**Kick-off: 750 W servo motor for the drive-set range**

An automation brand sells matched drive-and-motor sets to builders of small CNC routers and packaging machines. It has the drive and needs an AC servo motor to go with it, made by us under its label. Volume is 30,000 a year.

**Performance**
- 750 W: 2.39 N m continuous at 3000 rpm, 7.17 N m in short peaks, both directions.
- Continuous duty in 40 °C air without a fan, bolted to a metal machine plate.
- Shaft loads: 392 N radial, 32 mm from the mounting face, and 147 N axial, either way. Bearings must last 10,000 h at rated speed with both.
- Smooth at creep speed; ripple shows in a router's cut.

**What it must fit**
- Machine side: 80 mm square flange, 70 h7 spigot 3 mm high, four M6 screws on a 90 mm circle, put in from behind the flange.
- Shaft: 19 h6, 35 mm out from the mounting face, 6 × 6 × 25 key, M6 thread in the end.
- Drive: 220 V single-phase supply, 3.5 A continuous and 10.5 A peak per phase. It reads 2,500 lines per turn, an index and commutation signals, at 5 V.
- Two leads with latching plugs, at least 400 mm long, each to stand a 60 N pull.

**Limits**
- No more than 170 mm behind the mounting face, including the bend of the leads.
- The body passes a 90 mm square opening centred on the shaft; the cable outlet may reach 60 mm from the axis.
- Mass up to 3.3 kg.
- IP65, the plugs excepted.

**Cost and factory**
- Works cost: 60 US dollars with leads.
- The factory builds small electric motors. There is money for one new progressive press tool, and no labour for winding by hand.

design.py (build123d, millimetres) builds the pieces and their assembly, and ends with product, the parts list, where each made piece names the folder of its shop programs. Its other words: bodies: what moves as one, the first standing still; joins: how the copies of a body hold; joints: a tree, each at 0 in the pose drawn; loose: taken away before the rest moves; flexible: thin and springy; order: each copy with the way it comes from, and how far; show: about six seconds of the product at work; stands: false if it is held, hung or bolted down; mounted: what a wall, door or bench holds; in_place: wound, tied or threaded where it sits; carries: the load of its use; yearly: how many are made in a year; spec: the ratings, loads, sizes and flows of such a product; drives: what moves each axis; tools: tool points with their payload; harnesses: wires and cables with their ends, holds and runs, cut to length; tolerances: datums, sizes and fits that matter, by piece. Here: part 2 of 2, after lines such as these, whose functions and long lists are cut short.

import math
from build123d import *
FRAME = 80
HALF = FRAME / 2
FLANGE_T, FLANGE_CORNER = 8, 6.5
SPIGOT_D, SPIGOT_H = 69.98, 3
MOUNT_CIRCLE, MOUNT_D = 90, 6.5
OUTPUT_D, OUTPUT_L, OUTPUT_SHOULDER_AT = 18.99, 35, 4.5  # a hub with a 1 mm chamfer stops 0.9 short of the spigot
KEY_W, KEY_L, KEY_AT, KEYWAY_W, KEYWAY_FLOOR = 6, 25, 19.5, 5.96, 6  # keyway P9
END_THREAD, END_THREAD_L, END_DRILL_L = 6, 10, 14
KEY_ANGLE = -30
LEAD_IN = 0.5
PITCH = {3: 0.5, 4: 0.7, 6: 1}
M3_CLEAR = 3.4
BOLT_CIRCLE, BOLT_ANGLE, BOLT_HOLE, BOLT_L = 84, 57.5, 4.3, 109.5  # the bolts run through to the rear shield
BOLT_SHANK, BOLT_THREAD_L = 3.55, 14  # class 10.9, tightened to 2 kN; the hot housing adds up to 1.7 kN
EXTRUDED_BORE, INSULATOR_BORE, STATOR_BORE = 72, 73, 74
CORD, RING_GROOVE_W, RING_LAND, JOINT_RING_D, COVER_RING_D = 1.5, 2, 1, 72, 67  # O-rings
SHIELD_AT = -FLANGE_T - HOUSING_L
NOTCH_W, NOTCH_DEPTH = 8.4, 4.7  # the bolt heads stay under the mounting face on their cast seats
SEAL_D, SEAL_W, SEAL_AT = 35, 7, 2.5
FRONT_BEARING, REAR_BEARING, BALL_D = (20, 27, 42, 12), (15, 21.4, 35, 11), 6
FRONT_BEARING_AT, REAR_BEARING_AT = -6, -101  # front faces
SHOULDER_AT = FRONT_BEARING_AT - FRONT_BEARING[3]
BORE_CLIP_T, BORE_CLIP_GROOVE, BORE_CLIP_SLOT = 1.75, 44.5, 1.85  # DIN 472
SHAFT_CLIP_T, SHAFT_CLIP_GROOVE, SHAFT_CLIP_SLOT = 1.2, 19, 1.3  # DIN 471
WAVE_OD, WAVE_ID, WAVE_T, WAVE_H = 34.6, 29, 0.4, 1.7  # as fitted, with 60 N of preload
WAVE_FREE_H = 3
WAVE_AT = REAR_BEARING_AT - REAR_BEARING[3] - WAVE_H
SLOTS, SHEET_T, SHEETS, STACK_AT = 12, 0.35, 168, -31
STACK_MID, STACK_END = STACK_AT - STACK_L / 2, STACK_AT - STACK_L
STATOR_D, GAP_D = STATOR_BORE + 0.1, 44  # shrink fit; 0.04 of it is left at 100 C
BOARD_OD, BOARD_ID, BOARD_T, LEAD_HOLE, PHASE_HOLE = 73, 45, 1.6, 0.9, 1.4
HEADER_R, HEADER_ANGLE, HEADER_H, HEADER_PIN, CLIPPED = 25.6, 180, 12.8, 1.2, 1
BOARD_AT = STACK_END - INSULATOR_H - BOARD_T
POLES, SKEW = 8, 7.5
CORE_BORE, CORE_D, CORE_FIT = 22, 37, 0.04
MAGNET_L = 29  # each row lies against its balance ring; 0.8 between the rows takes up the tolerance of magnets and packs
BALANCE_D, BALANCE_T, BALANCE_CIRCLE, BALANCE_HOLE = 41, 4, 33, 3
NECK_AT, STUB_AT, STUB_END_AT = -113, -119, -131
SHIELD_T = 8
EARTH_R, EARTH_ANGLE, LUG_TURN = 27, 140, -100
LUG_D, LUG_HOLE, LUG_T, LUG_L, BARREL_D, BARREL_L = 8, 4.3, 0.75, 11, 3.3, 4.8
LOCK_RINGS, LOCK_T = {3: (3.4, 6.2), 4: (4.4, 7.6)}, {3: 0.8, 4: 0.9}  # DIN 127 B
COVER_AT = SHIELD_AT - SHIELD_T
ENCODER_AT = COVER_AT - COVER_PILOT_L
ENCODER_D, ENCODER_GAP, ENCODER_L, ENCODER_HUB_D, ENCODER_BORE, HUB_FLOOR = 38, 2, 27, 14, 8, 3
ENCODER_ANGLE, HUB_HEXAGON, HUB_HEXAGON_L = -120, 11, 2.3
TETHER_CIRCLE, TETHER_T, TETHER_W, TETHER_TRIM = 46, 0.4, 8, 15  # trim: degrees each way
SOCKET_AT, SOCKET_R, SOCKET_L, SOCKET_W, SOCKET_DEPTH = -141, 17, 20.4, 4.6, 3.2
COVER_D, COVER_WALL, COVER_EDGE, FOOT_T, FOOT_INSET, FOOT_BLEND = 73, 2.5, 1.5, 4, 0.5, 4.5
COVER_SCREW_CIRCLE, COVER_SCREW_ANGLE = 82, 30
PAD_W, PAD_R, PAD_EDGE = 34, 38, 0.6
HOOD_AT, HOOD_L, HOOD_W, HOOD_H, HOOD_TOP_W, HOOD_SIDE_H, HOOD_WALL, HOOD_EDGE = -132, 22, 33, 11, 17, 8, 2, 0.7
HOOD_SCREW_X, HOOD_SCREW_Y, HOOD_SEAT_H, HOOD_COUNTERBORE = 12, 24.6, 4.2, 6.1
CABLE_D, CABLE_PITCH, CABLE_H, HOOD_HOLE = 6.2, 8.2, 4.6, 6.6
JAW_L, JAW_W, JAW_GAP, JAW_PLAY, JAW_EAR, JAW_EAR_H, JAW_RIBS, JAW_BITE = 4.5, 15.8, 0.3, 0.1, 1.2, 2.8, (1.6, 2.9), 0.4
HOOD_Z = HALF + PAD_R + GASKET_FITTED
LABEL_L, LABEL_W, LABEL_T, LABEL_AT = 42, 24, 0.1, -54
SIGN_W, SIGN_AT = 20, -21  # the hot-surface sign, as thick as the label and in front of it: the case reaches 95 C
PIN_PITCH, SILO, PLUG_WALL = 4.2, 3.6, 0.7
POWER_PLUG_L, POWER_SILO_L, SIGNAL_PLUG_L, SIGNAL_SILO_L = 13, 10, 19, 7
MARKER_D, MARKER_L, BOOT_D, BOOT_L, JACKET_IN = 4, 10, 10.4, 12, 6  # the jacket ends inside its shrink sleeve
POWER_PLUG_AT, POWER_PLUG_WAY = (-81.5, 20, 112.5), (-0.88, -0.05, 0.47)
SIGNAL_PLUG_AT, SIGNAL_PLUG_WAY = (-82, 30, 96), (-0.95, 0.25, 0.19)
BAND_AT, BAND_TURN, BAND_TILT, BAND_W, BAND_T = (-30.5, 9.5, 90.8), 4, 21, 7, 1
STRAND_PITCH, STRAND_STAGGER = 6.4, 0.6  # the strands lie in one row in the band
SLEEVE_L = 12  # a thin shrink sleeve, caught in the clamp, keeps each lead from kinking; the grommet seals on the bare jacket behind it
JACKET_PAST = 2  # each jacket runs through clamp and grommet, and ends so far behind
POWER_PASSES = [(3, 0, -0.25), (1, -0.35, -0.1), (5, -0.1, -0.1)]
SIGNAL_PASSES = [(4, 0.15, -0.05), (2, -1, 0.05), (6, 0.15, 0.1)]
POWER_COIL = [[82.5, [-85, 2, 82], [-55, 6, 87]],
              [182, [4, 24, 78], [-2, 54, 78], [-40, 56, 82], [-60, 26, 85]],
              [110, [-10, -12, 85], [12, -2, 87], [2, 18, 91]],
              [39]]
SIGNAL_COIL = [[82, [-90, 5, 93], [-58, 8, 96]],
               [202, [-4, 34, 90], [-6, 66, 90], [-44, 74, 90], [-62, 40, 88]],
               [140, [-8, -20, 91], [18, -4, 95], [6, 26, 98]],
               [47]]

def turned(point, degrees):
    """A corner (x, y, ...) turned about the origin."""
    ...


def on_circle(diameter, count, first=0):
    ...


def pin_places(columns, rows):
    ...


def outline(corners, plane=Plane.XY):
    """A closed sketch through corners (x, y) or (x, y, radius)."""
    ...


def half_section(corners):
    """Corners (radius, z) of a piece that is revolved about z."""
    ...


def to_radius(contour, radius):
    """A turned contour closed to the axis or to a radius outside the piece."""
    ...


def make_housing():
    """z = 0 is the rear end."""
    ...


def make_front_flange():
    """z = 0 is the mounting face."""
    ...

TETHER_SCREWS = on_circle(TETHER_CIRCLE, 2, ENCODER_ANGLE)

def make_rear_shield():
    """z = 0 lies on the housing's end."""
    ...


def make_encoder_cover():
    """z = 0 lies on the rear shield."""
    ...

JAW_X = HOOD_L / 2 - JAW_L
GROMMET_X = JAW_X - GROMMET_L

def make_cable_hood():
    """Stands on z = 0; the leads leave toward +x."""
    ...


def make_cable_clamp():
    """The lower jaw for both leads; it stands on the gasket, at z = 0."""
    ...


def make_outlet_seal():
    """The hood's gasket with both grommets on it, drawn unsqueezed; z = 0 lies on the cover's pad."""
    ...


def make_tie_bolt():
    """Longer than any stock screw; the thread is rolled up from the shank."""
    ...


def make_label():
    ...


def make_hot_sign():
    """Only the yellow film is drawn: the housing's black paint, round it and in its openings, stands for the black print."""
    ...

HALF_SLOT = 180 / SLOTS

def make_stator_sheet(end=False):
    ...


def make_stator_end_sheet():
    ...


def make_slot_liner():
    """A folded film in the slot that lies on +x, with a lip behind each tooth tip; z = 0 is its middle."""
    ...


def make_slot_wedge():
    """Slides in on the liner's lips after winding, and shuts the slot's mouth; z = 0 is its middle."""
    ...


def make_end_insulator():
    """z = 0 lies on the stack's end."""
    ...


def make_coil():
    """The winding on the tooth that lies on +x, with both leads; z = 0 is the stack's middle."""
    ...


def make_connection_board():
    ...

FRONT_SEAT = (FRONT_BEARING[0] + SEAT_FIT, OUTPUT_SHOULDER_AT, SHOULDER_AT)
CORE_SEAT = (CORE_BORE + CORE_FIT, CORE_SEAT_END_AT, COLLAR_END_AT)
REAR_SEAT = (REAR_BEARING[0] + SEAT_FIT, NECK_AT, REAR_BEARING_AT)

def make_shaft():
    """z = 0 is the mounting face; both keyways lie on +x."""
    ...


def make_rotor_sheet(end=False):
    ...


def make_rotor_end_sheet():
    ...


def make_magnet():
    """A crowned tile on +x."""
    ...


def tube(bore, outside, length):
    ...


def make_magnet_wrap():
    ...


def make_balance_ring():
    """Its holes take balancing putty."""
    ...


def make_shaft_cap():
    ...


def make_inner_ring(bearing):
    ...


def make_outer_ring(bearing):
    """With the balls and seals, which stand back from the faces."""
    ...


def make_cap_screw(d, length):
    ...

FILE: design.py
def make_shaft_seal():
    """DIN 3760 AS; z = 0 is the air side, which has a moulded ring groove."""
    r, h, w = FRONT_BEARING[0] / 2, (SEAL_D - FRONT_BEARING[0]) / 2, SEAL_W
    case = [(0.4, 0), (0.44, 0.08), (0.56, 0.08), (0.6, 0), (0.93, 0), (1, 0.1), (1, 0.9), (0.93, 1), (0.76, 1), (0.72, 0.95), (0.72, 0.28)]
    lips = [(0.3, 0.28), (0.25, 0.42), (0.3, 0.56), (0.41, 0.62), (0.41, 0.72), (0.36, 0.8), (0.36, 0.88), (0.3, 0.95), (0.23, 0.95), (0, 0.72),
            (0.205, 0.28), (0.21, 0.18), (0, 0.1), (0, 0.04), (0.22, 0)]
    with BuildPart() as seal:
        revolve(half_section([(r + a * h, b * w) for a, b in case] + [(r + a * w, b * w) for a, b in lips]), Axis.Z)
    return seal.part


def make_wave_washer():
    wave = (WAVE_H - WAVE_T) / 2
    rims = [Edge.make_spline([turned((d / 2, 0, wave + wave * math.cos(math.radians(3 * a))), a) for a in range(0, 360, 10)], periodic=True)
            for d in (WAVE_ID, WAVE_OD)]
    with BuildPart() as washer:
        extrude(Face.make_surface_from_curves(*rims), amount=WAVE_T, dir=(0, 0, 1))
    return washer.part


def make_bore_circlip():
    outer, lug, back, hole, gap = BORE_CLIP_GROOVE / 2, 5.9, 4.1, 2.5, 7.1
    reach, across = outer - lug + hole, gap / 2 + hole
    turn = math.asin(across / reach)
    with BuildPart() as ring:
        with BuildSketch() as flat:
            Circle(outer + back)
            with Locations((0, -0.2 * back)):
                Circle(outer - 0.8 * back, mode=Mode.SUBTRACT)
            with Locations(Rot(0, 0, math.degrees(turn))):
                with Locations((-gap / 4, -outer)):
                    Rectangle(2 * hole + gap / 2, 2 * lug)
            mirror(about=Plane.YZ)
            Circle(outer, mode=Mode.INTERSECT)
            Rectangle(gap, 2 * outer, align=(Align.CENTER, Align.MAX), mode=Mode.SUBTRACT)
            fillet(flat.vertices(), 0.2 * back)
            with Locations(*[(side * across, -reach * math.cos(turn)) for side in (-1, 1)]):
                Circle(hole / 2, mode=Mode.SUBTRACT)
        extrude(amount=BORE_CLIP_T)
    return ring.part


def make_shaft_circlip():
    inner, lug, back, hole, gap = SHAFT_CLIP_GROOVE / 2, 4, 2.6, 2, 3.6
    across = (gap + lug) / 2
    with BuildPart() as ring:
        with BuildSketch() as flat:
            with Locations((0, 0.2 * back)):
                Circle(inner + 0.8 * back)
            with Locations((-across, -0.6 * inner), (across, -0.6 * inner)):
                Rectangle(lug, inner + lug, align=(Align.CENTER, Align.MAX))
            Circle(inner + lug, mode=Mode.INTERSECT)
            Circle(inner, mode=Mode.SUBTRACT)
            Rectangle(gap, inner + 2 * lug, align=(Align.CENTER, Align.MAX), mode=Mode.SUBTRACT)
            fillet(flat.vertices(), 0.15 * back)
            down = math.sqrt((inner + lug - hole) ** 2 - across**2)
            with Locations((-across, -down), (across, -down)):
                Circle(hole / 2, mode=Mode.SUBTRACT)
        extrude(amount=SHAFT_CLIP_T)
    return ring.part


def make_earth_lug():
    """The wire leaves its barrel toward +x."""
    with BuildPart() as lug:
        with BuildSketch():
            Circle(LUG_D / 2)
            Rectangle(LUG_L - BARREL_L + 0.6, BARREL_D - 0.5, align=(Align.MIN, Align.CENTER))
            Circle(LUG_HOLE / 2, mode=Mode.SUBTRACT)
        extrude(amount=LUG_T)
        with BuildSketch(Plane.YZ.offset(LUG_L)):
            with Locations((0, BARREL_D / 2)):
                Circle(BARREL_D / 2 - 0.02)
                Circle(BARREL_D / 2 - LUG_T - 0.02, mode=Mode.SUBTRACT)
        extrude(amount=-BARREL_L)
    return lug.part


def make_lock_washer(d):
    """Drawn pressed flat."""
    bore, outside = LOCK_RINGS[d]
    with BuildPart() as washer:
        add(tube(bore, outside, LOCK_T[d]))
        with Locations(Location((outside / 2, 0, LOCK_T[d] / 2), (30, 0, 0))):
            Box(outside / 2, 0.3, 4 * LOCK_T[d], mode=Mode.SUBTRACT)
    return washer.part


def make_key():
    with BuildPart() as key:
        with BuildSketch():
            SlotOverall(KEY_L, KEY_W)
        extrude(amount=KEY_W)
        chamfer(key.edges().filter_by(Axis.Z, reverse=True), 0.3)
    return key.part


def make_encoder_body():
    """With its spring tether and its socket; z = 0 lies on the rear shield."""
    with BuildPart() as body:
        with Locations((0, 0, -ENCODER_L)):
            add(tube(ENCODER_HUB_D + 0.1, ENCODER_D, ENCODER_L - ENCODER_GAP))
        chamfer(body.edges().group_by(Axis.Z)[0].sort_by(SortBy.RADIUS)[-1], LEAD_IN)
        for side in (1, -1):
            root, knee, tip = side * (ENCODER_D / 2 - 3), side * ENCODER_D / 2, side * TETHER_CIRCLE / 2
            leaf = [(root, -ENCODER_GAP), (knee, 0), (tip, 0), (tip, -TETHER_T), (knee, -TETHER_T), (root, -ENCODER_GAP - 2 * TETHER_T)]
            extrude(outline(leaf, Plane.XZ), TETHER_W * 0.75, both=True)
        # two feet, with curved slots to trim the commutation
        arcs = [Edge.make_circle(TETHER_CIRCLE / 2, start_angle=a - TETHER_TRIM, end_angle=a + TETHER_TRIM) for a in (0, 180)]
        for width, mode in ((TETHER_W, Mode.ADD), (M3_CLEAR, Mode.SUBTRACT)):
            with BuildSketch():
                for arc in arcs:
                    SlotArc(arc, width)
            extrude(amount=TETHER_T, dir=(0, 0, -1), mode=mode)
        with Locations((0, SOCKET_R, SOCKET_AT - ENCODER_AT)):
            Box(SOCKET_L + 2, 5, SOCKET_W + 2, align=(Align.CENTER, Align.MAX, Align.CENTER))
            Box(SOCKET_L + 2, 5, SOCKET_W + 2, align=(Align.CENTER, Align.MIN, Align.CENTER), mode=Mode.SUBTRACT)
            Box(SOCKET_L, 2 * SOCKET_DEPTH, SOCKET_W, mode=Mode.SUBTRACT)
    return body.part


def make_encoder_hub():
    """z = 0 lies on the shaft's end. A spanner on the hexagon turns it to the index, and holds it while its screw is tightened."""
    mouth, end = ENCODER_AT - ENCODER_GAP - STUB_END_AT, ENCODER_AT - ENCODER_L - STUB_END_AT
    with BuildPart() as hub:
        revolve(to_radius([(ENCODER_BORE / 2 + LEAD_IN, mouth), (ENCODER_BORE / 2, mouth - LEAD_IN), (ENCODER_BORE / 2, 0), (M3_CLEAR / 2, 0),
                           (M3_CLEAR / 2, -HUB_FLOOR), (ENCODER_BORE / 2, -HUB_FLOOR), (ENCODER_BORE / 2, end)], ENCODER_HUB_D / 2), Axis.Z)
        with BuildSketch(Plane.XY.offset(end)):
            RegularPolygon(HUB_HEXAGON / 2, 6, major_radius=False)
            Circle(ENCODER_BORE / 2, mode=Mode.SUBTRACT)
        extrude(amount=-HUB_HEXAGON_L)
    return hub.part


def make_phase_header():
    """z = 0 lies on the board, and the mouth faces -z. One pocket is chamfered as a key; the catch for the plug's latch is on +x."""
    places, side = pin_places(1, 3), PIN_PITCH / 2 + PLUG_WALL
    with BuildPart() as header:
        with BuildSketch():
            RectangleRounded(2 * side, 2 * (side + PIN_PITCH), 0.4)
        extrude(amount=-HEADER_H)
        with BuildSketch(Plane.XY.offset(-HEADER_H)) as pockets:
            with Locations(*places):
                Rectangle(SILO + 0.1, SILO + 0.1)
            chamfer(pockets.vertices().group_by(Axis.Y)[0], 0.9)
        extrude(amount=POWER_SILO_L, mode=Mode.SUBTRACT)
        extrude(outline([(side, 1 - HEADER_H), (side + 1.2, 3.5 - HEADER_H), (side + 1.2, 4 - HEADER_H), (side, 4 - HEADER_H)], Plane.XZ), 1.7, both=True)
        with BuildSketch(Plane.XY.offset(BOARD_T + CLIPPED)):
            with Locations(*places):
                Circle(HEADER_PIN / 2)
        extrude(amount=-HEADER_H)
    return header.part


def plug_housing(columns, rows, body_l, silo_l):
    """A crimp housing with a silo for each contact and a latch on +y; z = 0 is the wires' end."""
    wide, top = columns * PIN_PITCH + 2 * PLUG_WALL, rows * PIN_PITCH / 2 + PLUG_WALL
    with BuildPart() as housing:
        with BuildSketch():
            RectangleRounded(wide, 2 * top, 0.6)
        extrude(amount=body_l)
        with BuildSketch(Plane.XY.offset(body_l)):
            with Locations(*pin_places(columns, rows)):
                RectangleRounded(SILO, SILO, 0.6)
                Circle(1, mode=Mode.SUBTRACT)
        extrude(amount=silo_l)
        latch = [(-0.1, -2), (1, -2), (1.4, -7), (2.6, -7), (2, 0), (1.2, 6), (0.3, 6), (0.1, 4.5), (0.8, 4.5), (1, 0), (-0.1, 0)]
        extrude(outline([(top + y, body_l + z) for y, z in latch], Plane.YZ), 2, both=True)
    return housing.part


def make_power_plug():
    side = PIN_PITCH + PLUG_WALL
    with BuildPart() as plug:
        add(plug_housing(2, 2, POWER_PLUG_L, POWER_SILO_L))
        ear = [(-0.1, 7), (2.6, 3.5), (2.6, 2.5), (0.8, 2.5), (0.8, -1.5), (-0.1, -1.5)]
        extrude(outline([(side + x, z) for x, z in ear], Plane.XZ), 2, both=True)
    return plug.part


def make_signal_plug():
    return plug_housing(5, 3, SIGNAL_PLUG_L, SIGNAL_SILO_L)


def make_signal_boot():
    """Shrunk over the jacket's end and the cores that fan out to the plug, and drawn with them."""
    with BuildPart() as boot:
        with BuildSketch():
            RectangleRounded(5 * PIN_PITCH, 3 * PIN_PITCH, 2)
        with BuildSketch(Plane.XY.offset(-BOOT_L)):
            RectangleRounded(CABLE_D + 2, CABLE_D + 2, CABLE_D / 2)
        loft()
        with Locations((0, 0, -BOOT_L)):
            Cylinder(CABLE_D / 2, 2 * JACKET_IN, mode=Mode.SUBTRACT)
    return boot.part


def make_marker_sleeve():
    """Drawn with the core in it."""
    with BuildPart() as sleeve:
        with BuildSketch():
            Circle(MARKER_D / 2)
        extrude(amount=MARKER_L)
    return sleeve.part


def make_power_boot():
    """Shrunk over the jacket's end and the cores that fan out of it, and drawn with them; z = 0 meets the marker sleeves."""
    r, neck = BOOT_D / 2, CABLE_D / 2 + 0.5
    with BuildPart() as boot:
        revolve(to_radius([(r, 0, 0.5), (r, -5, 4), (neck, -8, 4), (neck, -BOOT_L)], 0), Axis.Z)
        with Locations((0, 0, -BOOT_L)):
            Cylinder(CABLE_D / 2, 2 * JACKET_IN, mode=Mode.SUBTRACT)
    return boot.part


def make_rubber_band():
    """Stretched round the six strands, which run along its z; its two turns lie side by side."""
    length, width = 5 * STRAND_PITCH, CABLE_D + STRAND_STAGGER
    with BuildPart() as band:
        for way in (1, -1):
            with BuildSketch():
                SlotCenterToCenter(length, width + 2 * BAND_T)
                SlotCenterToCenter(length, width, mode=Mode.SUBTRACT)
            turn = extrude(amount=way * BAND_W / 2, mode=Mode.PRIVATE)
            add(turn.fillet(BAND_T / 2, [e for f in turn.faces().filter_by(Axis.Z) for e in f.outer_wire().edges()]))
    return band.part


# ---------------------------------------------------------------- assembly

def at(station, angle=0, xy=(0, 0)):
    """A place on the motor's axis, or beside it, turned about it."""
    return Pos(station, 0, HALF) * Location(Plane.YZ) * Rot(0, 0, angle) * Pos(*xy)


OVER = Rot(180, 0, 0)
EARTH = at(ENCODER_AT, EARTH_ANGLE, (EARTH_R, 0)) * Rot(0, 0, LUG_TURN) * OVER
BAND = Pos(BAND_AT) * Rot(0, 0, BAND_TURN) * Location(Plane.YZ) * Rot(0, 0, BAND_TILT)
POWER_PLUG = Location(Plane(POWER_PLUG_AT, x_dir=Vector(0, -1, 0.5).cross(Vector(POWER_PLUG_WAY)), z_dir=POWER_PLUG_WAY))
SIGNAL_PLUG = Location(Plane(SIGNAL_PLUG_AT, x_dir=Vector(0, 0.3, 1).cross(Vector(SIGNAL_PLUG_WAY)), z_dir=SIGNAL_PLUG_WAY))
TEETH = [360 * k / SLOTS for k in range(SLOTS)]
POLE_ANGLES = [KEY_ANGLE + 360 * k / POLES for k in range(POLES)]
HOOD_SCREWS = [(x * HOOD_SCREW_X / 2, y * HOOD_SCREW_Y / 2) for x in (1, -1) for y in (1, -1)]

if __name__ == "__main__":
    stator_sheet, rotor_sheet, liner, insulator, coil = make_stator_sheet(), make_rotor_sheet(), make_slot_liner(), make_end_insulator(), make_coil()
    magnet, balance_ring, tie_bolt = make_magnet(), make_balance_ring(), make_tie_bolt()
    joint_ring = Torus((JOINT_RING_D + CORD) / 2, CORD / 2)
    screw_m3, tether_screw, encoder_washer = make_cap_screw(3, 10), make_cap_screw(3, 5), make_lock_washer(3)
    wedge, rotor_end_sheet, marker = make_slot_wedge(), make_rotor_end_sheet(), make_marker_sleeve()
    ring_middle = RING_LAND + RING_GROOVE_W / 2
    assembly = Compound(children=[
        at(SHIELD_AT) * make_housing(),  # Housing-1
        at(0) * make_front_flange(),  # Front flange-1
        at(SHIELD_AT) * make_rear_shield(),  # Rear shield-1
        at(COVER_AT) * make_encoder_cover(),  # Encoder cover-1
        Pos(HOOD_AT, 0, HOOD_Z) * make_cable_hood(),  # Cable hood-1
        Pos(HOOD_AT, 0, HOOD_Z) * make_cable_clamp(),  # Cable clamp-1
        Pos(HOOD_AT, 0, HALF + PAD_R) * make_outlet_seal(),  # Outlet seal-1
        Pos(LABEL_AT, 0, FRAME) * make_label(),  # Label-1
        Pos(SIGN_AT, 0, FRAME) * make_hot_sign(),  # Hot-surface sign-1
        at(STACK_AT - SHEET_T) * make_stator_end_sheet(),  # Stator end sheet-1
        *[at(STACK_AT - (k + 1) * SHEET_T) * stator_sheet for k in range(1, SHEETS)],  # Stator sheet
        *[at(STACK_MID, a + HALF_SLOT) * liner for a in TEETH],  # Slot liner
        *[at(STACK_MID, a + HALF_SLOT) * wedge for a in TEETH],  # Slot wedge
        at(STACK_AT) * insulator,  # End insulator-1
        at(STACK_END, 180) * OVER * insulator,  # End insulator-2
        *[at(STACK_MID, a) * coil for a in TEETH],  # Coil
        at(BOARD_AT) * make_connection_board(),  # Connection board-1
        at(BOARD_AT, HEADER_ANGLE, (HEADER_R, 0)) * make_phase_header(),  # Phase header-1
        at(0, KEY_ANGLE) * make_shaft(),  # Shaft-1
        at(STACK_AT - SHEET_T, KEY_ANGLE) * rotor_end_sheet,  # Rotor end sheet-1
        at(STACK_END + SHEET_T, KEY_ANGLE) * OVER * rotor_end_sheet,  # Rotor end sheet-2
        *[at(STACK_AT - (k + 1) * SHEET_T, KEY_ANGLE) * rotor_sheet for k in range(1, SHEETS // 2)],  # Rotor sheet
        *[at(STACK_END + (k + 1) * SHEET_T, KEY_ANGLE) * OVER * rotor_sheet for k in range(1, SHEETS // 2)],  # Rotor sheet
        *[at(STACK_AT - MAGNET_L, a + SKEW / 2) * magnet for a in POLE_ANGLES],  # Magnet
        *[at(STACK_END, a - SKEW / 2) * magnet for a in POLE_ANGLES],  # Magnet
        at(STACK_END) * make_magnet_wrap(),  # Magnet wrap-1
        at(STACK_AT, KEY_ANGLE) * balance_ring,  # Balance ring-1
        at(STACK_END - BALANCE_T, KEY_ANGLE) * balance_ring,  # Balance ring-2
        at(KEY_AT, KEY_ANGLE, (KEYWAY_FLOOR, 0)) * Rot(0, 90, 0) * make_key(),  # Key-1
        at(OUTPUT_L, KEY_ANGLE) * make_shaft_cap(),  # Shaft cap-1
        at(SHOULDER_AT) * make_inner_ring(FRONT_BEARING),  # Front bearing inner-1
        at(SHOULDER_AT) * make_outer_ring(FRONT_BEARING),  # Front bearing outer-1
        at(WAVE_AT + WAVE_H) * make_inner_ring(REAR_BEARING),  # Rear bearing inner-1
        at(WAVE_AT + WAVE_H) * make_outer_ring(REAR_BEARING),  # Rear bearing outer-1
        at(SHOULDER_AT - BORE_CLIP_T) * make_bore_circlip(),  # Bore circlip-1
        at(FRONT_BEARING_AT) * make_shaft_circlip(),  # Shaft circlip-1
        at(WAVE_AT) * make_wave_washer(),  # Wave washer-1
        at(SEAL_AT) * OVER * make_shaft_seal(),  # Shaft seal-1
        at(-FLANGE_T - ring_middle) * joint_ring,  # Joint O-ring-1
        at(SHIELD_AT + ring_middle) * joint_ring,  # Joint O-ring-2
        at(COVER_AT - ring_middle) * Torus((COVER_RING_D + CORD) / 2, CORD / 2),  # Cover O-ring-1
        at(ENCODER_AT, ENCODER_ANGLE) * make_encoder_body(),  # Encoder-1
        at(STUB_END_AT) * make_encoder_hub(),  # Encoder hub-1
        at(STUB_END_AT - HUB_FLOOR) * OVER * encoder_washer,  # Hub lock washer-1
        at(STUB_END_AT - HUB_FLOOR - LOCK_T[3]) * OVER * screw_m3,  # Hub screw-1
        *[at(ENCODER_AT - TETHER_T, 0, p) * OVER * encoder_washer for p in TETHER_SCREWS],  # Tether lock washer
        *[at(ENCODER_AT - TETHER_T - LOCK_T[3], 0, p) * OVER * tether_screw for p in TETHER_SCREWS],  # Tether screw
        EARTH * make_earth_lug(),  # Earth lug-1
        EARTH * Pos(0, 0, LUG_T) * make_lock_washer(4),  # Lock washer-1
        EARTH * Pos(0, 0, LUG_T + LOCK_T[4]) * make_cap_screw(4, 6),  # Earth screw-1
        *[at(-NOTCH_DEPTH, 0, p) * tie_bolt for p in on_circle(BOLT_CIRCLE, 4, BOLT_ANGLE)],  # Tie bolt
        *[at(COVER_AT - FOOT_T, 0, p) * OVER * screw_m3 for p in on_circle(COVER_SCREW_CIRCLE, 4, COVER_SCREW_ANGLE)],  # Cover screw
        *[Pos(HOOD_AT + x, y, HOOD_Z + HOOD_SEAT_H) * screw_m3 for x, y in HOOD_SCREWS],  # Hood screw
        POWER_PLUG * make_power_plug(),  # Power plug-1
        *[POWER_PLUG * Pos(*p, -MARKER_L) * marker for p in pin_places(2, 2)],  # Marker sleeve
        POWER_PLUG * Pos(0, 0, -MARKER_L) * make_power_boot(),  # Power sleeve-1
        SIGNAL_PLUG * make_signal_plug(),  # Signal plug-1
        SIGNAL_PLUG * make_signal_boot(),  # Signal sleeve-1
        BAND * make_rubber_band(),  # Rubber band-1
    ])


def copies(name, count):
    return [f"{name}-{k + 1}" for k in range(count)]


def put(names, way, travel):
    return {"put": [names] if isinstance(names, str) else names, "from": way, "travel": travel}


def pack(name, sheets, way):
    """Interlocked by the die, a sheet at each stroke; it leaves the press as one part."""
    return {"group": name, "steps": [{"put": sheets[:1]}, *[put(sheet, way, 2) for sheet in sheets[1:]]]}


def thread(d, start, end, male=False):
    return {"male": male, "d": d, "pitch": PITCH[d], "from": list(start), "to": list(end)}


def limits(*rounds):
    """Round faces that are held closer than usual: diameter, a z on the face, and the band about that diameter."""
    return {"features": [{"at": [-d / 2, 0, z], "size": band} for d, z, band in rounds]}


def outward(angle):
    return [0, *turned((1, 0), angle)]


FRONT, REAR, ABOVE = [1, 0, 0], [-1, 0, 0], [0, 0, 1]
STATOR_PACK = ["Stator end sheet-1", *copies("Stator sheet", SHEETS - 1)]
ROTOR_SHEETS = copies("Rotor sheet", SHEETS - 2)
FRONT_PACK, REAR_PACK = ["Rotor end sheet-1", *ROTOR_SHEETS[:SHEETS // 2 - 1]], ["Rotor end sheet-2", *ROTOR_SHEETS[SHEETS // 2 - 1:]]
COILS, LINERS, WEDGES, MAGNETS = copies("Coil", SLOTS), copies("Slot liner", SLOTS), copies("Slot wedge", SLOTS), copies("Magnet", 2 * POLES)
LAMINATION_STEEL = "electrical steel M270-35A"
MAGNET_ANGLES = [a + side * SKEW / 2 for side in (1, -1) for a in POLE_ANGLES]
POWER_PLUG_KIT = "crimp plug kit 4.2 mm pitch, 2 x 2, latching, 600 V 9 A, with marker sleeves and shrink sleeve"
SIGNAL_PLUG_KIT = "crimp plug kit 4.2 mm pitch, 3 x 5, latching, with shrink sleeve"
LOCK_WASHER_M3 = {"bought": "spring lock washer M3, DIN 127 B, 3.1 x 6.2 x 0.8", "material": "zinc steel", "finish": "zinc steel", "grams": 0.12}
ENCODER = "optical servo encoder 38 mm, 2500 lines with index and 8-pole commutation, 5 V 175 mA, 8 mm blind hub with hexagon, own bearings, spring tether, to 120 C"


def point(place):
    return [round(v, 2) for v in place.position]


def lead_holds(side, passes):
    """The clamp, the end of the sleeve, and the three passes through the band."""
    across = [side * CABLE_PITCH / 2, HOOD_Z + CABLE_H]
    holds = {"clamp": {"by": "Cable clamp-1", "at": [CLAMP_AT, *across], "along": FRONT}, "sleeve": {"at": [CLAMP_AT + SLEEVE_L, *across], "along": FRONT}}
    for k, (place, sideways, rise) in enumerate(passes, 1):
        strand = BAND * Pos((place - 3.5) * STRAND_PITCH, (-1) ** place * STRAND_STAGGER / 2)
        holds[f"band{k}"] = {"by": "Rubber band-1", "at": point(strand), "along": list(turned((1, sideways, rise), BAND_TURN))}
    return holds


def lead_runs(coil):
    """From the jacket's end through grommet, clamp and coil to the plug."""
    stretches = [item for stretch, stop in zip(coil, ("band1", "band2", "band3", "plug")) for item in (*stretch, stop)]
    return [["strip", CLAMP_AT - STRIP_AT, "clamp"], {"via": ["clamp", SLEEVE_L, "sleeve"], "cover": "shrink"}, ["sleeve", *stretches]]


def round_encoder(*places):
    """Points (station, angle, radius) in the room between encoder and cover."""
    return [point(at(station, angle, (radius, 0))) for station, angle, radius in places]


# Supplies, both from the separate servo drive, which also holds the fuse, the overload trip and the stop circuit:
#   U, V, W: 220 V three-phase, current-controlled, 3 A, 9.3 A for peak torque when hot; power lead, 0.75 mm2, to the header on the connection board; its earth core is screwed to the rear shield
#   +5V: 175 mA; encoder lead, screened pairs, which brings back the tracks A, B, Z and the commutation signals U, V, W
# Inside, the cores are long enough to be plugged and screwed on with the cover off; the earth core has the most slack, so it comes taut last
STRIP_AT, CLAMP_AT = HOOD_AT + GROMMET_X - JACKET_PAST, HOOD_AT + JAW_X + JAW_L / 2
POWER_CORES = [("U", "red", "board.1"), ("V", "yellow", "board.2"), ("W", "blue", "board.3"), ("PE", "green-yellow", "earth.1")]
SIGNAL_CORES = [("SCREEN", "clear"), ("+5V", "red"), ("GND", "black"), ("A+", "blue"), ("A-", "blue-black"), ("B+", "green"), ("B-", "green-black"),
                ("Z+", "yellow"), ("Z-", "yellow-black"), ("HU+", "brown"), ("HU-", "brown-black"), ("HV+", "grey"), ("HV-", "grey-black"),
                ("HW+", "white"), ("HW-", "white-black")]

POWER_LEAD = {
    "name": "Power lead",
    "after": "@outlet",
    "ends": {
        "board": {"on": "Phase header-1", "by": "Mini-Fit 1x3", "at": point(at(BOARD_AT - HEADER_H, HEADER_ANGLE, (HEADER_R, 0))), "out": REAR,
                  "row": outward(HEADER_ANGLE + 90), "after": "Earth screw-1"},
        "earth": {"on": "Rear shield-1", "drawn": "Earth lug-1", "by": "ring M4", "at": point(EARTH * Pos(LUG_L, 0, BARREL_D / 2)),
                  "out": outward(EARTH_ANGLE + LUG_TURN), "row": REAR, "after": "Earth screw-1"},
        "strip": {"on": "Outlet seal-1", "by": "strip", "at": [STRIP_AT, -CABLE_PITCH / 2, HOOD_Z + CABLE_H], "along": FRONT},
        "plug": {"drawn": "Power sleeve-1", "by": "Mini-Fit 2x2", "at": point(POWER_PLUG * Pos(0, 0, JACKET_IN - MARKER_L - BOOT_L)), "out": [-v for v in POWER_PLUG_WAY],
                 "fitted_in_place": True},
    },
    "holds": lead_holds(-1, POWER_PASSES),
    # a glass-fibre sleeve keeps the phase wires off the edges of the cover's window
    "runs": [{"via": ["board", 84, *round_encoder((-130, 200, 27), (-137, 212, 27), (-144, 190, 27), (-144, 140, 25), (-140, 102, 26), (-138.5, 97, 36)), "strip"],
              "cover": "white sleeve"},
             ["earth", 96, *round_encoder((-124, 90, 25), (-125, 60, 24), (-129, 35, 26), (-134, 60, 24), (-135, 88, 26), (-137, 93, 36)), "strip"],
             *lead_runs(POWER_COIL)],
    "wires": [[net, end, f"strip.{k + 1}", f"0.75 mm2 {colour} PTFE 600 V", 3 * (net != "PE")] for k, (net, colour, end) in enumerate(POWER_CORES)],
    "cables": [{"kind": "4x0.75 cable 600 V, PTFE cores", "d": CABLE_D, "from": "strip", "to": "plug",
                "cores": [[net, str(k + 1), str(k + 1), colour, 3 * (net != "PE")] for k, (net, colour, _) in enumerate(POWER_CORES)]}],
}
SIGNAL_AMPS = {"+5V": 0.175, "GND": 0.175, "SCREEN": 0}
SIGNAL_LEAD = {
    "name": "Encoder lead",
    "after": "@outlet",
    "ends": {
        "encoder": {"on": "Encoder-1", "by": "JST GH 15", "at": point(at(SOCKET_AT, ENCODER_ANGLE, (0, SOCKET_R))),
                    "out": outward(ENCODER_ANGLE + 90), "row": outward(ENCODER_ANGLE), "after": "Earth screw-1"},
        "strip": {"on": "Outlet seal-1", "by": "strip", "at": [STRIP_AT, CABLE_PITCH / 2, HOOD_Z + CABLE_H], "along": FRONT},
        "plug": {"drawn": "Signal sleeve-1", "by": "Mini-Fit 15", "at": point(SIGNAL_PLUG * Pos(0, 0, JACKET_IN - BOOT_L)), "out": [-v for v in SIGNAL_PLUG_WAY],
                 "fitted_in_place": True},
    },
    "holds": lead_holds(1, SIGNAL_PASSES),
    "runs": [["encoder", 78, *round_encoder((-136, -25, 27), (-134, 0, 24), (-140, 35, 24), (-143, 68, 25), (-139, 84, 36)), "strip"], *lead_runs(SIGNAL_COIL)],
    "wires": [[net, f"encoder.{k + 1}", f"strip.{k + 1}", f"AWG26 {colour}", SIGNAL_AMPS.get(net, 0.02)] for k, (net, colour) in enumerate(SIGNAL_CORES)],
    "cables": [{"kind": "15x0.14 screened cable, twisted pairs", "d": CABLE_D, "from": "strip", "to": "plug",
                "cores": [[net, str(k + 1), str(k + 1), colour, SIGNAL_AMPS.get(net, 0.02)] for k, (net, colour) in enumerate(SIGNAL_CORES)]}],
}

product = {
    "name": "AC servo motor, 80 mm flange, 750 W",
    "yearly": 30000,
    "pieces": {
        "Housing": {"folder": "housing", "material": "aluminium 6063-T6", "finish": "black paint"},
        # painted black all over; only its turned faces are bright
        "Front flange": {"folder": "front_flange", "material": "aluminium A380", "finish": "aluminium", "inside": "black paint"},
        "Rear shield": {"folder": "rear_shield", "material": "aluminium A380", "finish": "black paint",
                        "threads": [thread(4, (*p, 0), (*p, -SHIELD_T)) for p in on_circle(BOLT_CIRCLE, 4, BOLT_ANGLE)]},
        "Encoder cover": {"folder": "encoder_cover", "material": "aluminium A380", "finish": "black paint"},
        "Cable hood": {"folder": "cable_hood", "material": "PA6-GF30 V0", "finish": "black plastic"},
        "Cable clamp": {"folder": "cable_clamp", "material": "PA6-GF30 V0", "finish": "black plastic"},
        "Outlet seal": {"folder": "outlet_seal", "material": "rubber NBR", "finish": "black rubber"},
        "Label": {"folder": "label", "material": "PET", "finish": "#d5dde6 plastic"},
        "Hot-surface sign": {"bought": "hot-surface warning sticker ISO 7010 W017, 20 mm side, PET film, to 120 C", "material": "PET", "finish": "#f9a800 plastic", "grams": 0.02},
        "Stator sheet": {"folder": "stator_sheet", "material": LAMINATION_STEEL, "finish": "steel"},
        "Stator end sheet": {"folder": "stator_end_sheet", "material": LAMINATION_STEEL, "finish": "steel"},
        "Slot liner": {"folder": "slot_liner", "material": "PET", "finish": "#efe9d2 plastic", "flexible": True},
        "Slot wedge": {"folder": "slot_wedge", "material": "PA6-GF30 V0", "finish": "#d8cfa0 plastic"},
        "End insulator": {"folder": "end_insulator", "material": "PA6-GF30 V0", "finish": "#d8cfa0 plastic"},
        # only the wire is bought: it is needle-wound on the tooth and varnished; the turns are drawn as one solid
        "Coil": {"bought": "enamelled copper magnet wire 0.65 mm, class F, 7 m, wound to 45 turns", "material": "copper", "finish": "copper", "grams": 20.7},
        "Connection board": {"folder": "connection_board", "material": "FR4", "finish": "green plastic"},
        "Phase header": {"bought": "vertical board header 4.2 mm pitch, 1 x 3, keyed, latching, 600 V 9 A, to 125 C", "material": "PA6", "finish": "white plastic", "grams": 1.2},
        "Shaft": {"folder": "shaft", "material": "steel C45", "finish": "bright steel"},
        "Rotor sheet": {"folder": "rotor_sheet", "material": LAMINATION_STEEL, "finish": "steel"},
        "Rotor end sheet": {"folder": "rotor_end_sheet", "material": LAMINATION_STEEL, "finish": "steel"},
        "Magnet": {"bought": f"NdFeB arc magnet N45SH, crowned, {MAGNET_L} x 13.7 x 3, nickel plated", "material": "NdFeB", "finish": "nickel", "grams": 7.15},
        # only the thread is bought; wound on, it runs straight from crown to crown, and is drawn round
        "Magnet wrap": {"bought": "aramid thread with epoxy, wound 0.1 thick", "material": "aramid", "finish": "#c9a632 plastic", "grams": 1.1},
        "Balance ring": {"folder": "balance_ring", "material": "brass C360", "finish": "brass"},
        "Key": {"bought": "parallel key DIN6885 A 6 x 6 x 25, steel C45", "material": "steel C45", "finish": "bright steel", "grams": 6.7},
        "Shaft cap": {"folder": "shaft_cap", "material": "LDPE", "finish": "#d4d5dc plastic", "flexible": True},
        "Front bearing inner": {"bought": "BEARING 6004"},
        "Front bearing outer": {"bought": "BEARING 6004"},
        "Rear bearing inner": {"bought": "BEARING 6202"},
        "Rear bearing outer": {"bought": "BEARING 6202"},
        "Bore circlip": {"bought": "bore circlip DIN 472 42 x 1.75, groove 44.5 x 1.85", "material": "spring steel", "finish": "blackened spring steel", "grams": 5.4, "flexible": True},
        "Shaft circlip": {"bought": "shaft circlip DIN 471 20 x 1.2, groove 19 x 1.3", "material": "spring steel", "finish": "blackened spring steel", "grams": 1.3, "flexible": True},
        "Wave washer": {"bought": f"wave spring washer for bearing 6202, 34.6 x 29 x 0.4, {WAVE_FREE_H} mm free, 60 N", "material": "spring steel", "finish": "bright steel", "grams": 0.9, "flexible": True},
        # its rubber case is sold 0.3 over the bore and its lip under the shaft; drawn as fitted
        "Shaft seal": {"bought": "rotary shaft seal 20 x 35 x 7, type AS, nbr", "material": "rubber", "finish": "black rubber", "grams": 10},
        "Joint O-ring": {"bought": f"ORING {JOINT_RING_D}x{CORD}"},
        "Cover O-ring": {"bought": f"ORING {COVER_RING_D}x{CORD}"},
        "Encoder": {"bought": ENCODER, "finish": "dark grey plastic", "grams": 65},
        "Encoder hub": {"bought": ENCODER, "material": "brass", "finish": "brass", "grams": 23},
        "Hub screw": {"bought": "ISO4762 M3x10"},
        "Hub lock washer": LOCK_WASHER_M3,
        "Tether lock washer": LOCK_WASHER_M3,
        "Tether screw": {"bought": "ISO4762 M3x5", "finish": "zinc steel"},

        "Earth lug": {"bought": "crimp ring terminal M4, bare, 0.5-1.5 mm2", "material": "copper, tinned", "finish": "tin", "grams": 0.56},
        "Lock washer": {"bought": "spring lock washer M4, DIN 127 B, 4.1 x 7.6 x 0.9", "material": "zinc steel", "finish": "zinc steel", "grams": 0.19},
        "Earth screw": {"bought": "ISO4762 M4x6", "finish": "zinc steel"},
        "Tie bolt": {"folder": "tie_bolt", "material": "bolt steel 23MnB4", "finish": "zinc steel",
                     "threads": [thread(4, (0, 0, BOLT_THREAD_L - BOLT_L), (0, 0, -BOLT_L), male=True)]},
        "Cover screw": {"bought": "ISO4762 M3x10", "finish": "zinc steel"},
        "Hood screw": {"bought": "ISO4762 M3x10", "finish": "zinc steel"},
        "Power plug": {"bought": POWER_PLUG_KIT, "material": "PA6", "finish": "black plastic", "grams": 2},
        "Marker sleeve": {"bought": POWER_PLUG_KIT, "material": "PVC", "finish": "white plastic", "grams": 0.1},
        "Power sleeve": {"bought": POWER_PLUG_KIT, "material": "rubber", "finish": "black rubber", "grams": 0.3},
        "Signal plug": {"bought": SIGNAL_PLUG_KIT, "material": "PA6", "finish": "black plastic", "grams": 7},
        "Signal sleeve": {"bought": SIGNAL_PLUG_KIT, "material": "rubber", "finish": "black rubber", "grams": 1},
        "Rubber band": {"bought": "rubber band", "material": "rubber", "finish": "#e0b040 rubber", "grams": 0.4},
    },
    "tolerances": {
        # output 19 h6, bearing seats 20 k5 and 15 k5, spigot 70 h7
        "Shaft": limits((OUTPUT_D, KEY_AT, [-0.003, 0.01]), (FRONT_SEAT[0], FRONT_BEARING_AT - FRONT_BEARING[3] / 2, [-0.003, 0.006]),
                        (REAR_SEAT[0], REAR_BEARING_AT - REAR_BEARING[3] / 2, [-0.004, 0.004]), (CORE_SEAT[0], STACK_MID, [0, 0.013])),
        "Front flange": limits((SPIGOT_D, SPIGOT_H / 2, [-0.01, 0.02])),
        # the fits that carry the torque
        "Housing": limits((STATOR_BORE, STACK_MID - SHIELD_AT, "JS7")),
        **{name: limits((STATOR_D, SHEET_T / 2, [-0.045, 0.045])) for name in ("Stator sheet", "Stator end sheet")},
        **{name: limits((CORE_BORE, SHEET_T / 2, [-0.03, 0.03])) for name in ("Rotor sheet", "Rotor end sheet")},
    },
    "bodies": {
        "frame": ["Housing-1"],
        "rotor": ["Shaft-1", *FRONT_PACK, *REAR_PACK, *MAGNETS, "Magnet wrap-1", "Balance ring-1", "Balance ring-2", "Key-1", "Front bearing inner-1",
                  "Rear bearing inner-1", "Shaft circlip-1", "Encoder hub-1", "Hub lock washer-1", "Hub screw-1"],
        "cap": ["Shaft cap-1"],
    },
    "joins": [
        # the interlocks: each sheet is pressed into the one before
        *[[sheet, before, "press"] for sheets in (STATOR_PACK, FRONT_PACK, REAR_PACK) for before, sheet in zip(sheets, sheets[1:])],
        # shrunk in with retaining compound, which keeps the torque when heat eases the fit
        *[[sheet, "Housing-1", "press"] for sheet in STATOR_PACK],
        *[[name, "Shaft-1", "press"] for name in (*FRONT_PACK, *REAR_PACK, "Balance ring-1", "Balance ring-2", "Key-1", "Front bearing inner-1", "Rear bearing inner-1")],
        # a magnet is bonded to its pack and to the balance ring that it butts against; only the ring is listed
        *[[name, f"Balance ring-{1 + k // POLES}", "glue"] for k, name in enumerate(MAGNETS)],
        *[["Magnet wrap-1", name, "tie"] for name in MAGNETS],
        # each coil goes round its tooth, two liners and both insulators
        *[[name, "End insulator-1", "tie"] for name in COILS],
        # the winding's varnish bonds the wedges
        *[[wedge, liner, "glue"] for wedge, liner in zip(WEDGES, LINERS)],
        *[[name, "Connection board-1", "solder"] for name in (*COILS, "Phase header-1")],
        ["Shaft seal-1", "Front flange-1", "press"],
        ["Label-1", "Housing-1", "glue"],
        ["Hot-surface sign-1", "Housing-1", "glue"],
    ],
    "joints": [
        {"name": "shaft", "type": "hinge", "on": "frame", "moves": "rotor", "at": [0, 0, HALF], "axis": FRONT},
        # the cap sticks on the shaft by its stretch, for shipping, and is pulled off before use
        {"name": "cap", "type": "slide", "on": "rotor", "moves": "cap", "at": [OUTPUT_L, 0, HALF], "axis": FRONT, "range": [0, 50], "loose": True},
    ],
    "drives": [{"joint": "shaft", "by": ["Coil-4", "Magnet-1"], "rated": 2.39, "peak": 7.17, "speed": 18000, "brake": False}],
    "tools": [{"on": "Shaft-1", "at": [32, 0, HALF], "payload_kg": 40}],
    "carries": [{"on": ["Shaft-1"], "newtons": 392}],
    "stands": False,
    "mounted": ["Front flange-1"],
    "harnesses": [POWER_LEAD, SIGNAL_LEAD],
    "order": [
        pack("stator pack", STATOR_PACK, REAR),
        pack("front pack", FRONT_PACK, REAR),
        pack("rear pack", REAR_PACK, FRONT),
        {"group": "board", "steps": [{"put": ["Connection board-1"]}, put("Phase header-1", REAR, 10)]},
        # when it is soldered, the stator is flash-tested and varnished, with the header capped
        {"group": "stator", "steps": [
            {"put": ["@stator pack"]},
            put(LINERS, REAR, 70),
            put("End insulator-1", FRONT, 10),
            put("End insulator-2", REAR, 10),
            *[{"put": [name], "in_place": "wound"} for name in COILS],
            put(WEDGES, FRONT, 75),
            put("@board", REAR, 10),
        ]},
        {"group": "flange", "steps": [
            {"put": ["Front flange-1"]},
            put(["Front bearing outer-1", "Front bearing inner-1"], REAR, 25),
            put("Bore circlip-1", REAR, 15),
            put("Joint O-ring-1", REAR, 20),
        ]},
        {"group": "rotor", "steps": [
            {"put": ["Shaft-1"]},
            *[put(name, REAR, 110) for name in ("Balance ring-1", "@front pack", "@rear pack", "Balance ring-2")],
            *[put(name, outward(a), 10) for name, a in zip(MAGNETS, MAGNET_ANGLES)],
            {"put": ["Magnet wrap-1"], "in_place": "wound"},
            put(["Rear bearing inner-1", "Rear bearing outer-1"], REAR, 35),
            put("@flange", FRONT, 65),
            put("Shaft circlip-1", FRONT, 45),
        ]},
        {"put": ["Housing-1"]},
        # the housing is heated to 200 C, and a mandrel keyed in the slots' mouths keeps the header in line with the shield's window
        put("@stator", REAR, 90),
        put("@rotor", FRONT, 130),
        {"group": "shield", "steps": [
            {"put": ["Rear shield-1"]},
            put("Joint O-ring-2", FRONT, 10),
            put("Cover O-ring-1", REAR, 10),
            put("Wave washer-1", FRONT, 20),
        ]},
        put("@shield", REAR, 40),
        # flange, housing and shield are clocked by their flat sides, in a square nest
        # tie bolts and cover screws are set with thread locker, which is not listed as a join
        put(copies("Tie bolt", 4), FRONT, 120),
        put("Shaft seal-1", FRONT, 45),
        put(["Encoder-1", "Encoder hub-1"], REAR, 20),
        put("Hub lock washer-1", REAR, 25),
        put(copies("Tether lock washer", 2), REAR, 35),
        put(copies("Tether screw", 2), REAR, 35),
        # Phasing: 3 A direct from U to V draws the rotor to its zero, where the bench clamps the shaft. The hub is turned by its hexagon to the index,
        # and held while its screw is tightened. Then the shaft is driven, and the tether is trimmed until the commutation meets the back EMF
        put("Hub screw-1", REAR, 25),
        *[put(name, REAR, 35) for name in ("Earth lug-1", "Lock washer-1", "Earth screw-1")],
        # Both leads come as one tested set, with the outlet seal on their jackets. The clamp slides under them, and the inner plugs and the lug pass the cover's window
        {"group": "outlet", "steps": [{"put": ["Outlet seal-1"]}, put("Cable clamp-1", FRONT, 15)]},
        {"group": "cover", "steps": [
            {"put": ["Encoder cover-1"]},
            put("@outlet", ABOVE, 15),
            put("Cable hood-1", ABOVE, 15),
            put(copies("Hood screw", 4), ABOVE, 20),
        ]},
        # the O-rings are fitted with silicone grease
        put("@cover", REAR, 40),
        put(copies("Cover screw", 4), REAR, 45),
        put("Label-1", ABOVE, 5),
        put("Hot-surface sign-1", ABOVE, 5),
        # the outer plugs are on the leads from the start, and only take their place in the coil here
        *[put(name, list(POWER_PLUG_WAY), 15) for name in ("Power sleeve-1", *copies("Marker sleeve", 4), "Power plug-1")],
        *[put(name, list(SIGNAL_PLUG_WAY), 15) for name in ("Signal sleeve-1", "Signal plug-1")],
        # a closed band, stretched twice round the coiled leads
        {"put": ["Rubber band-1"], "in_place": "wound"},
        put("Key-1", outward(KEY_ANGLE), 10),
        put("Shaft cap-1", FRONT, 35),
    ],
    "show": [{"move": {"cap": 50}, "seconds": 1}, {"move": {"shaft": 90}, "seconds": 0.6}, {"move": {"shaft": 180}, "seconds": 0.6},
             {"move": {"shaft": -180}, "seconds": 1}, {"move": {"shaft": 1080}, "seconds": 2.4, "steady": True}, {"move": {"cap": 0}, "seconds": 0.8}],
    # IP65 holds for the motor without its two plugs
    "spec": {"grams": 2900, "volts": 220, "watts": 750, "ip": 65, "mates": [["Front flange-1", f"PCD {MOUNT_CIRCLE}"], ["Shaft-1", f"M{END_THREAD}"]],
             "loads": [{"on": "Shaft-1", "newtons": 392, "way": [0, 0, -1], "at": [32, 0, HALF]},
                       {"on": "Shaft-1", "newtons": 147, "way": REAR, "at": [OUTPUT_L, 0, HALF]}, {"joint": "shaft", "newton_metres": 7.17}]},
}
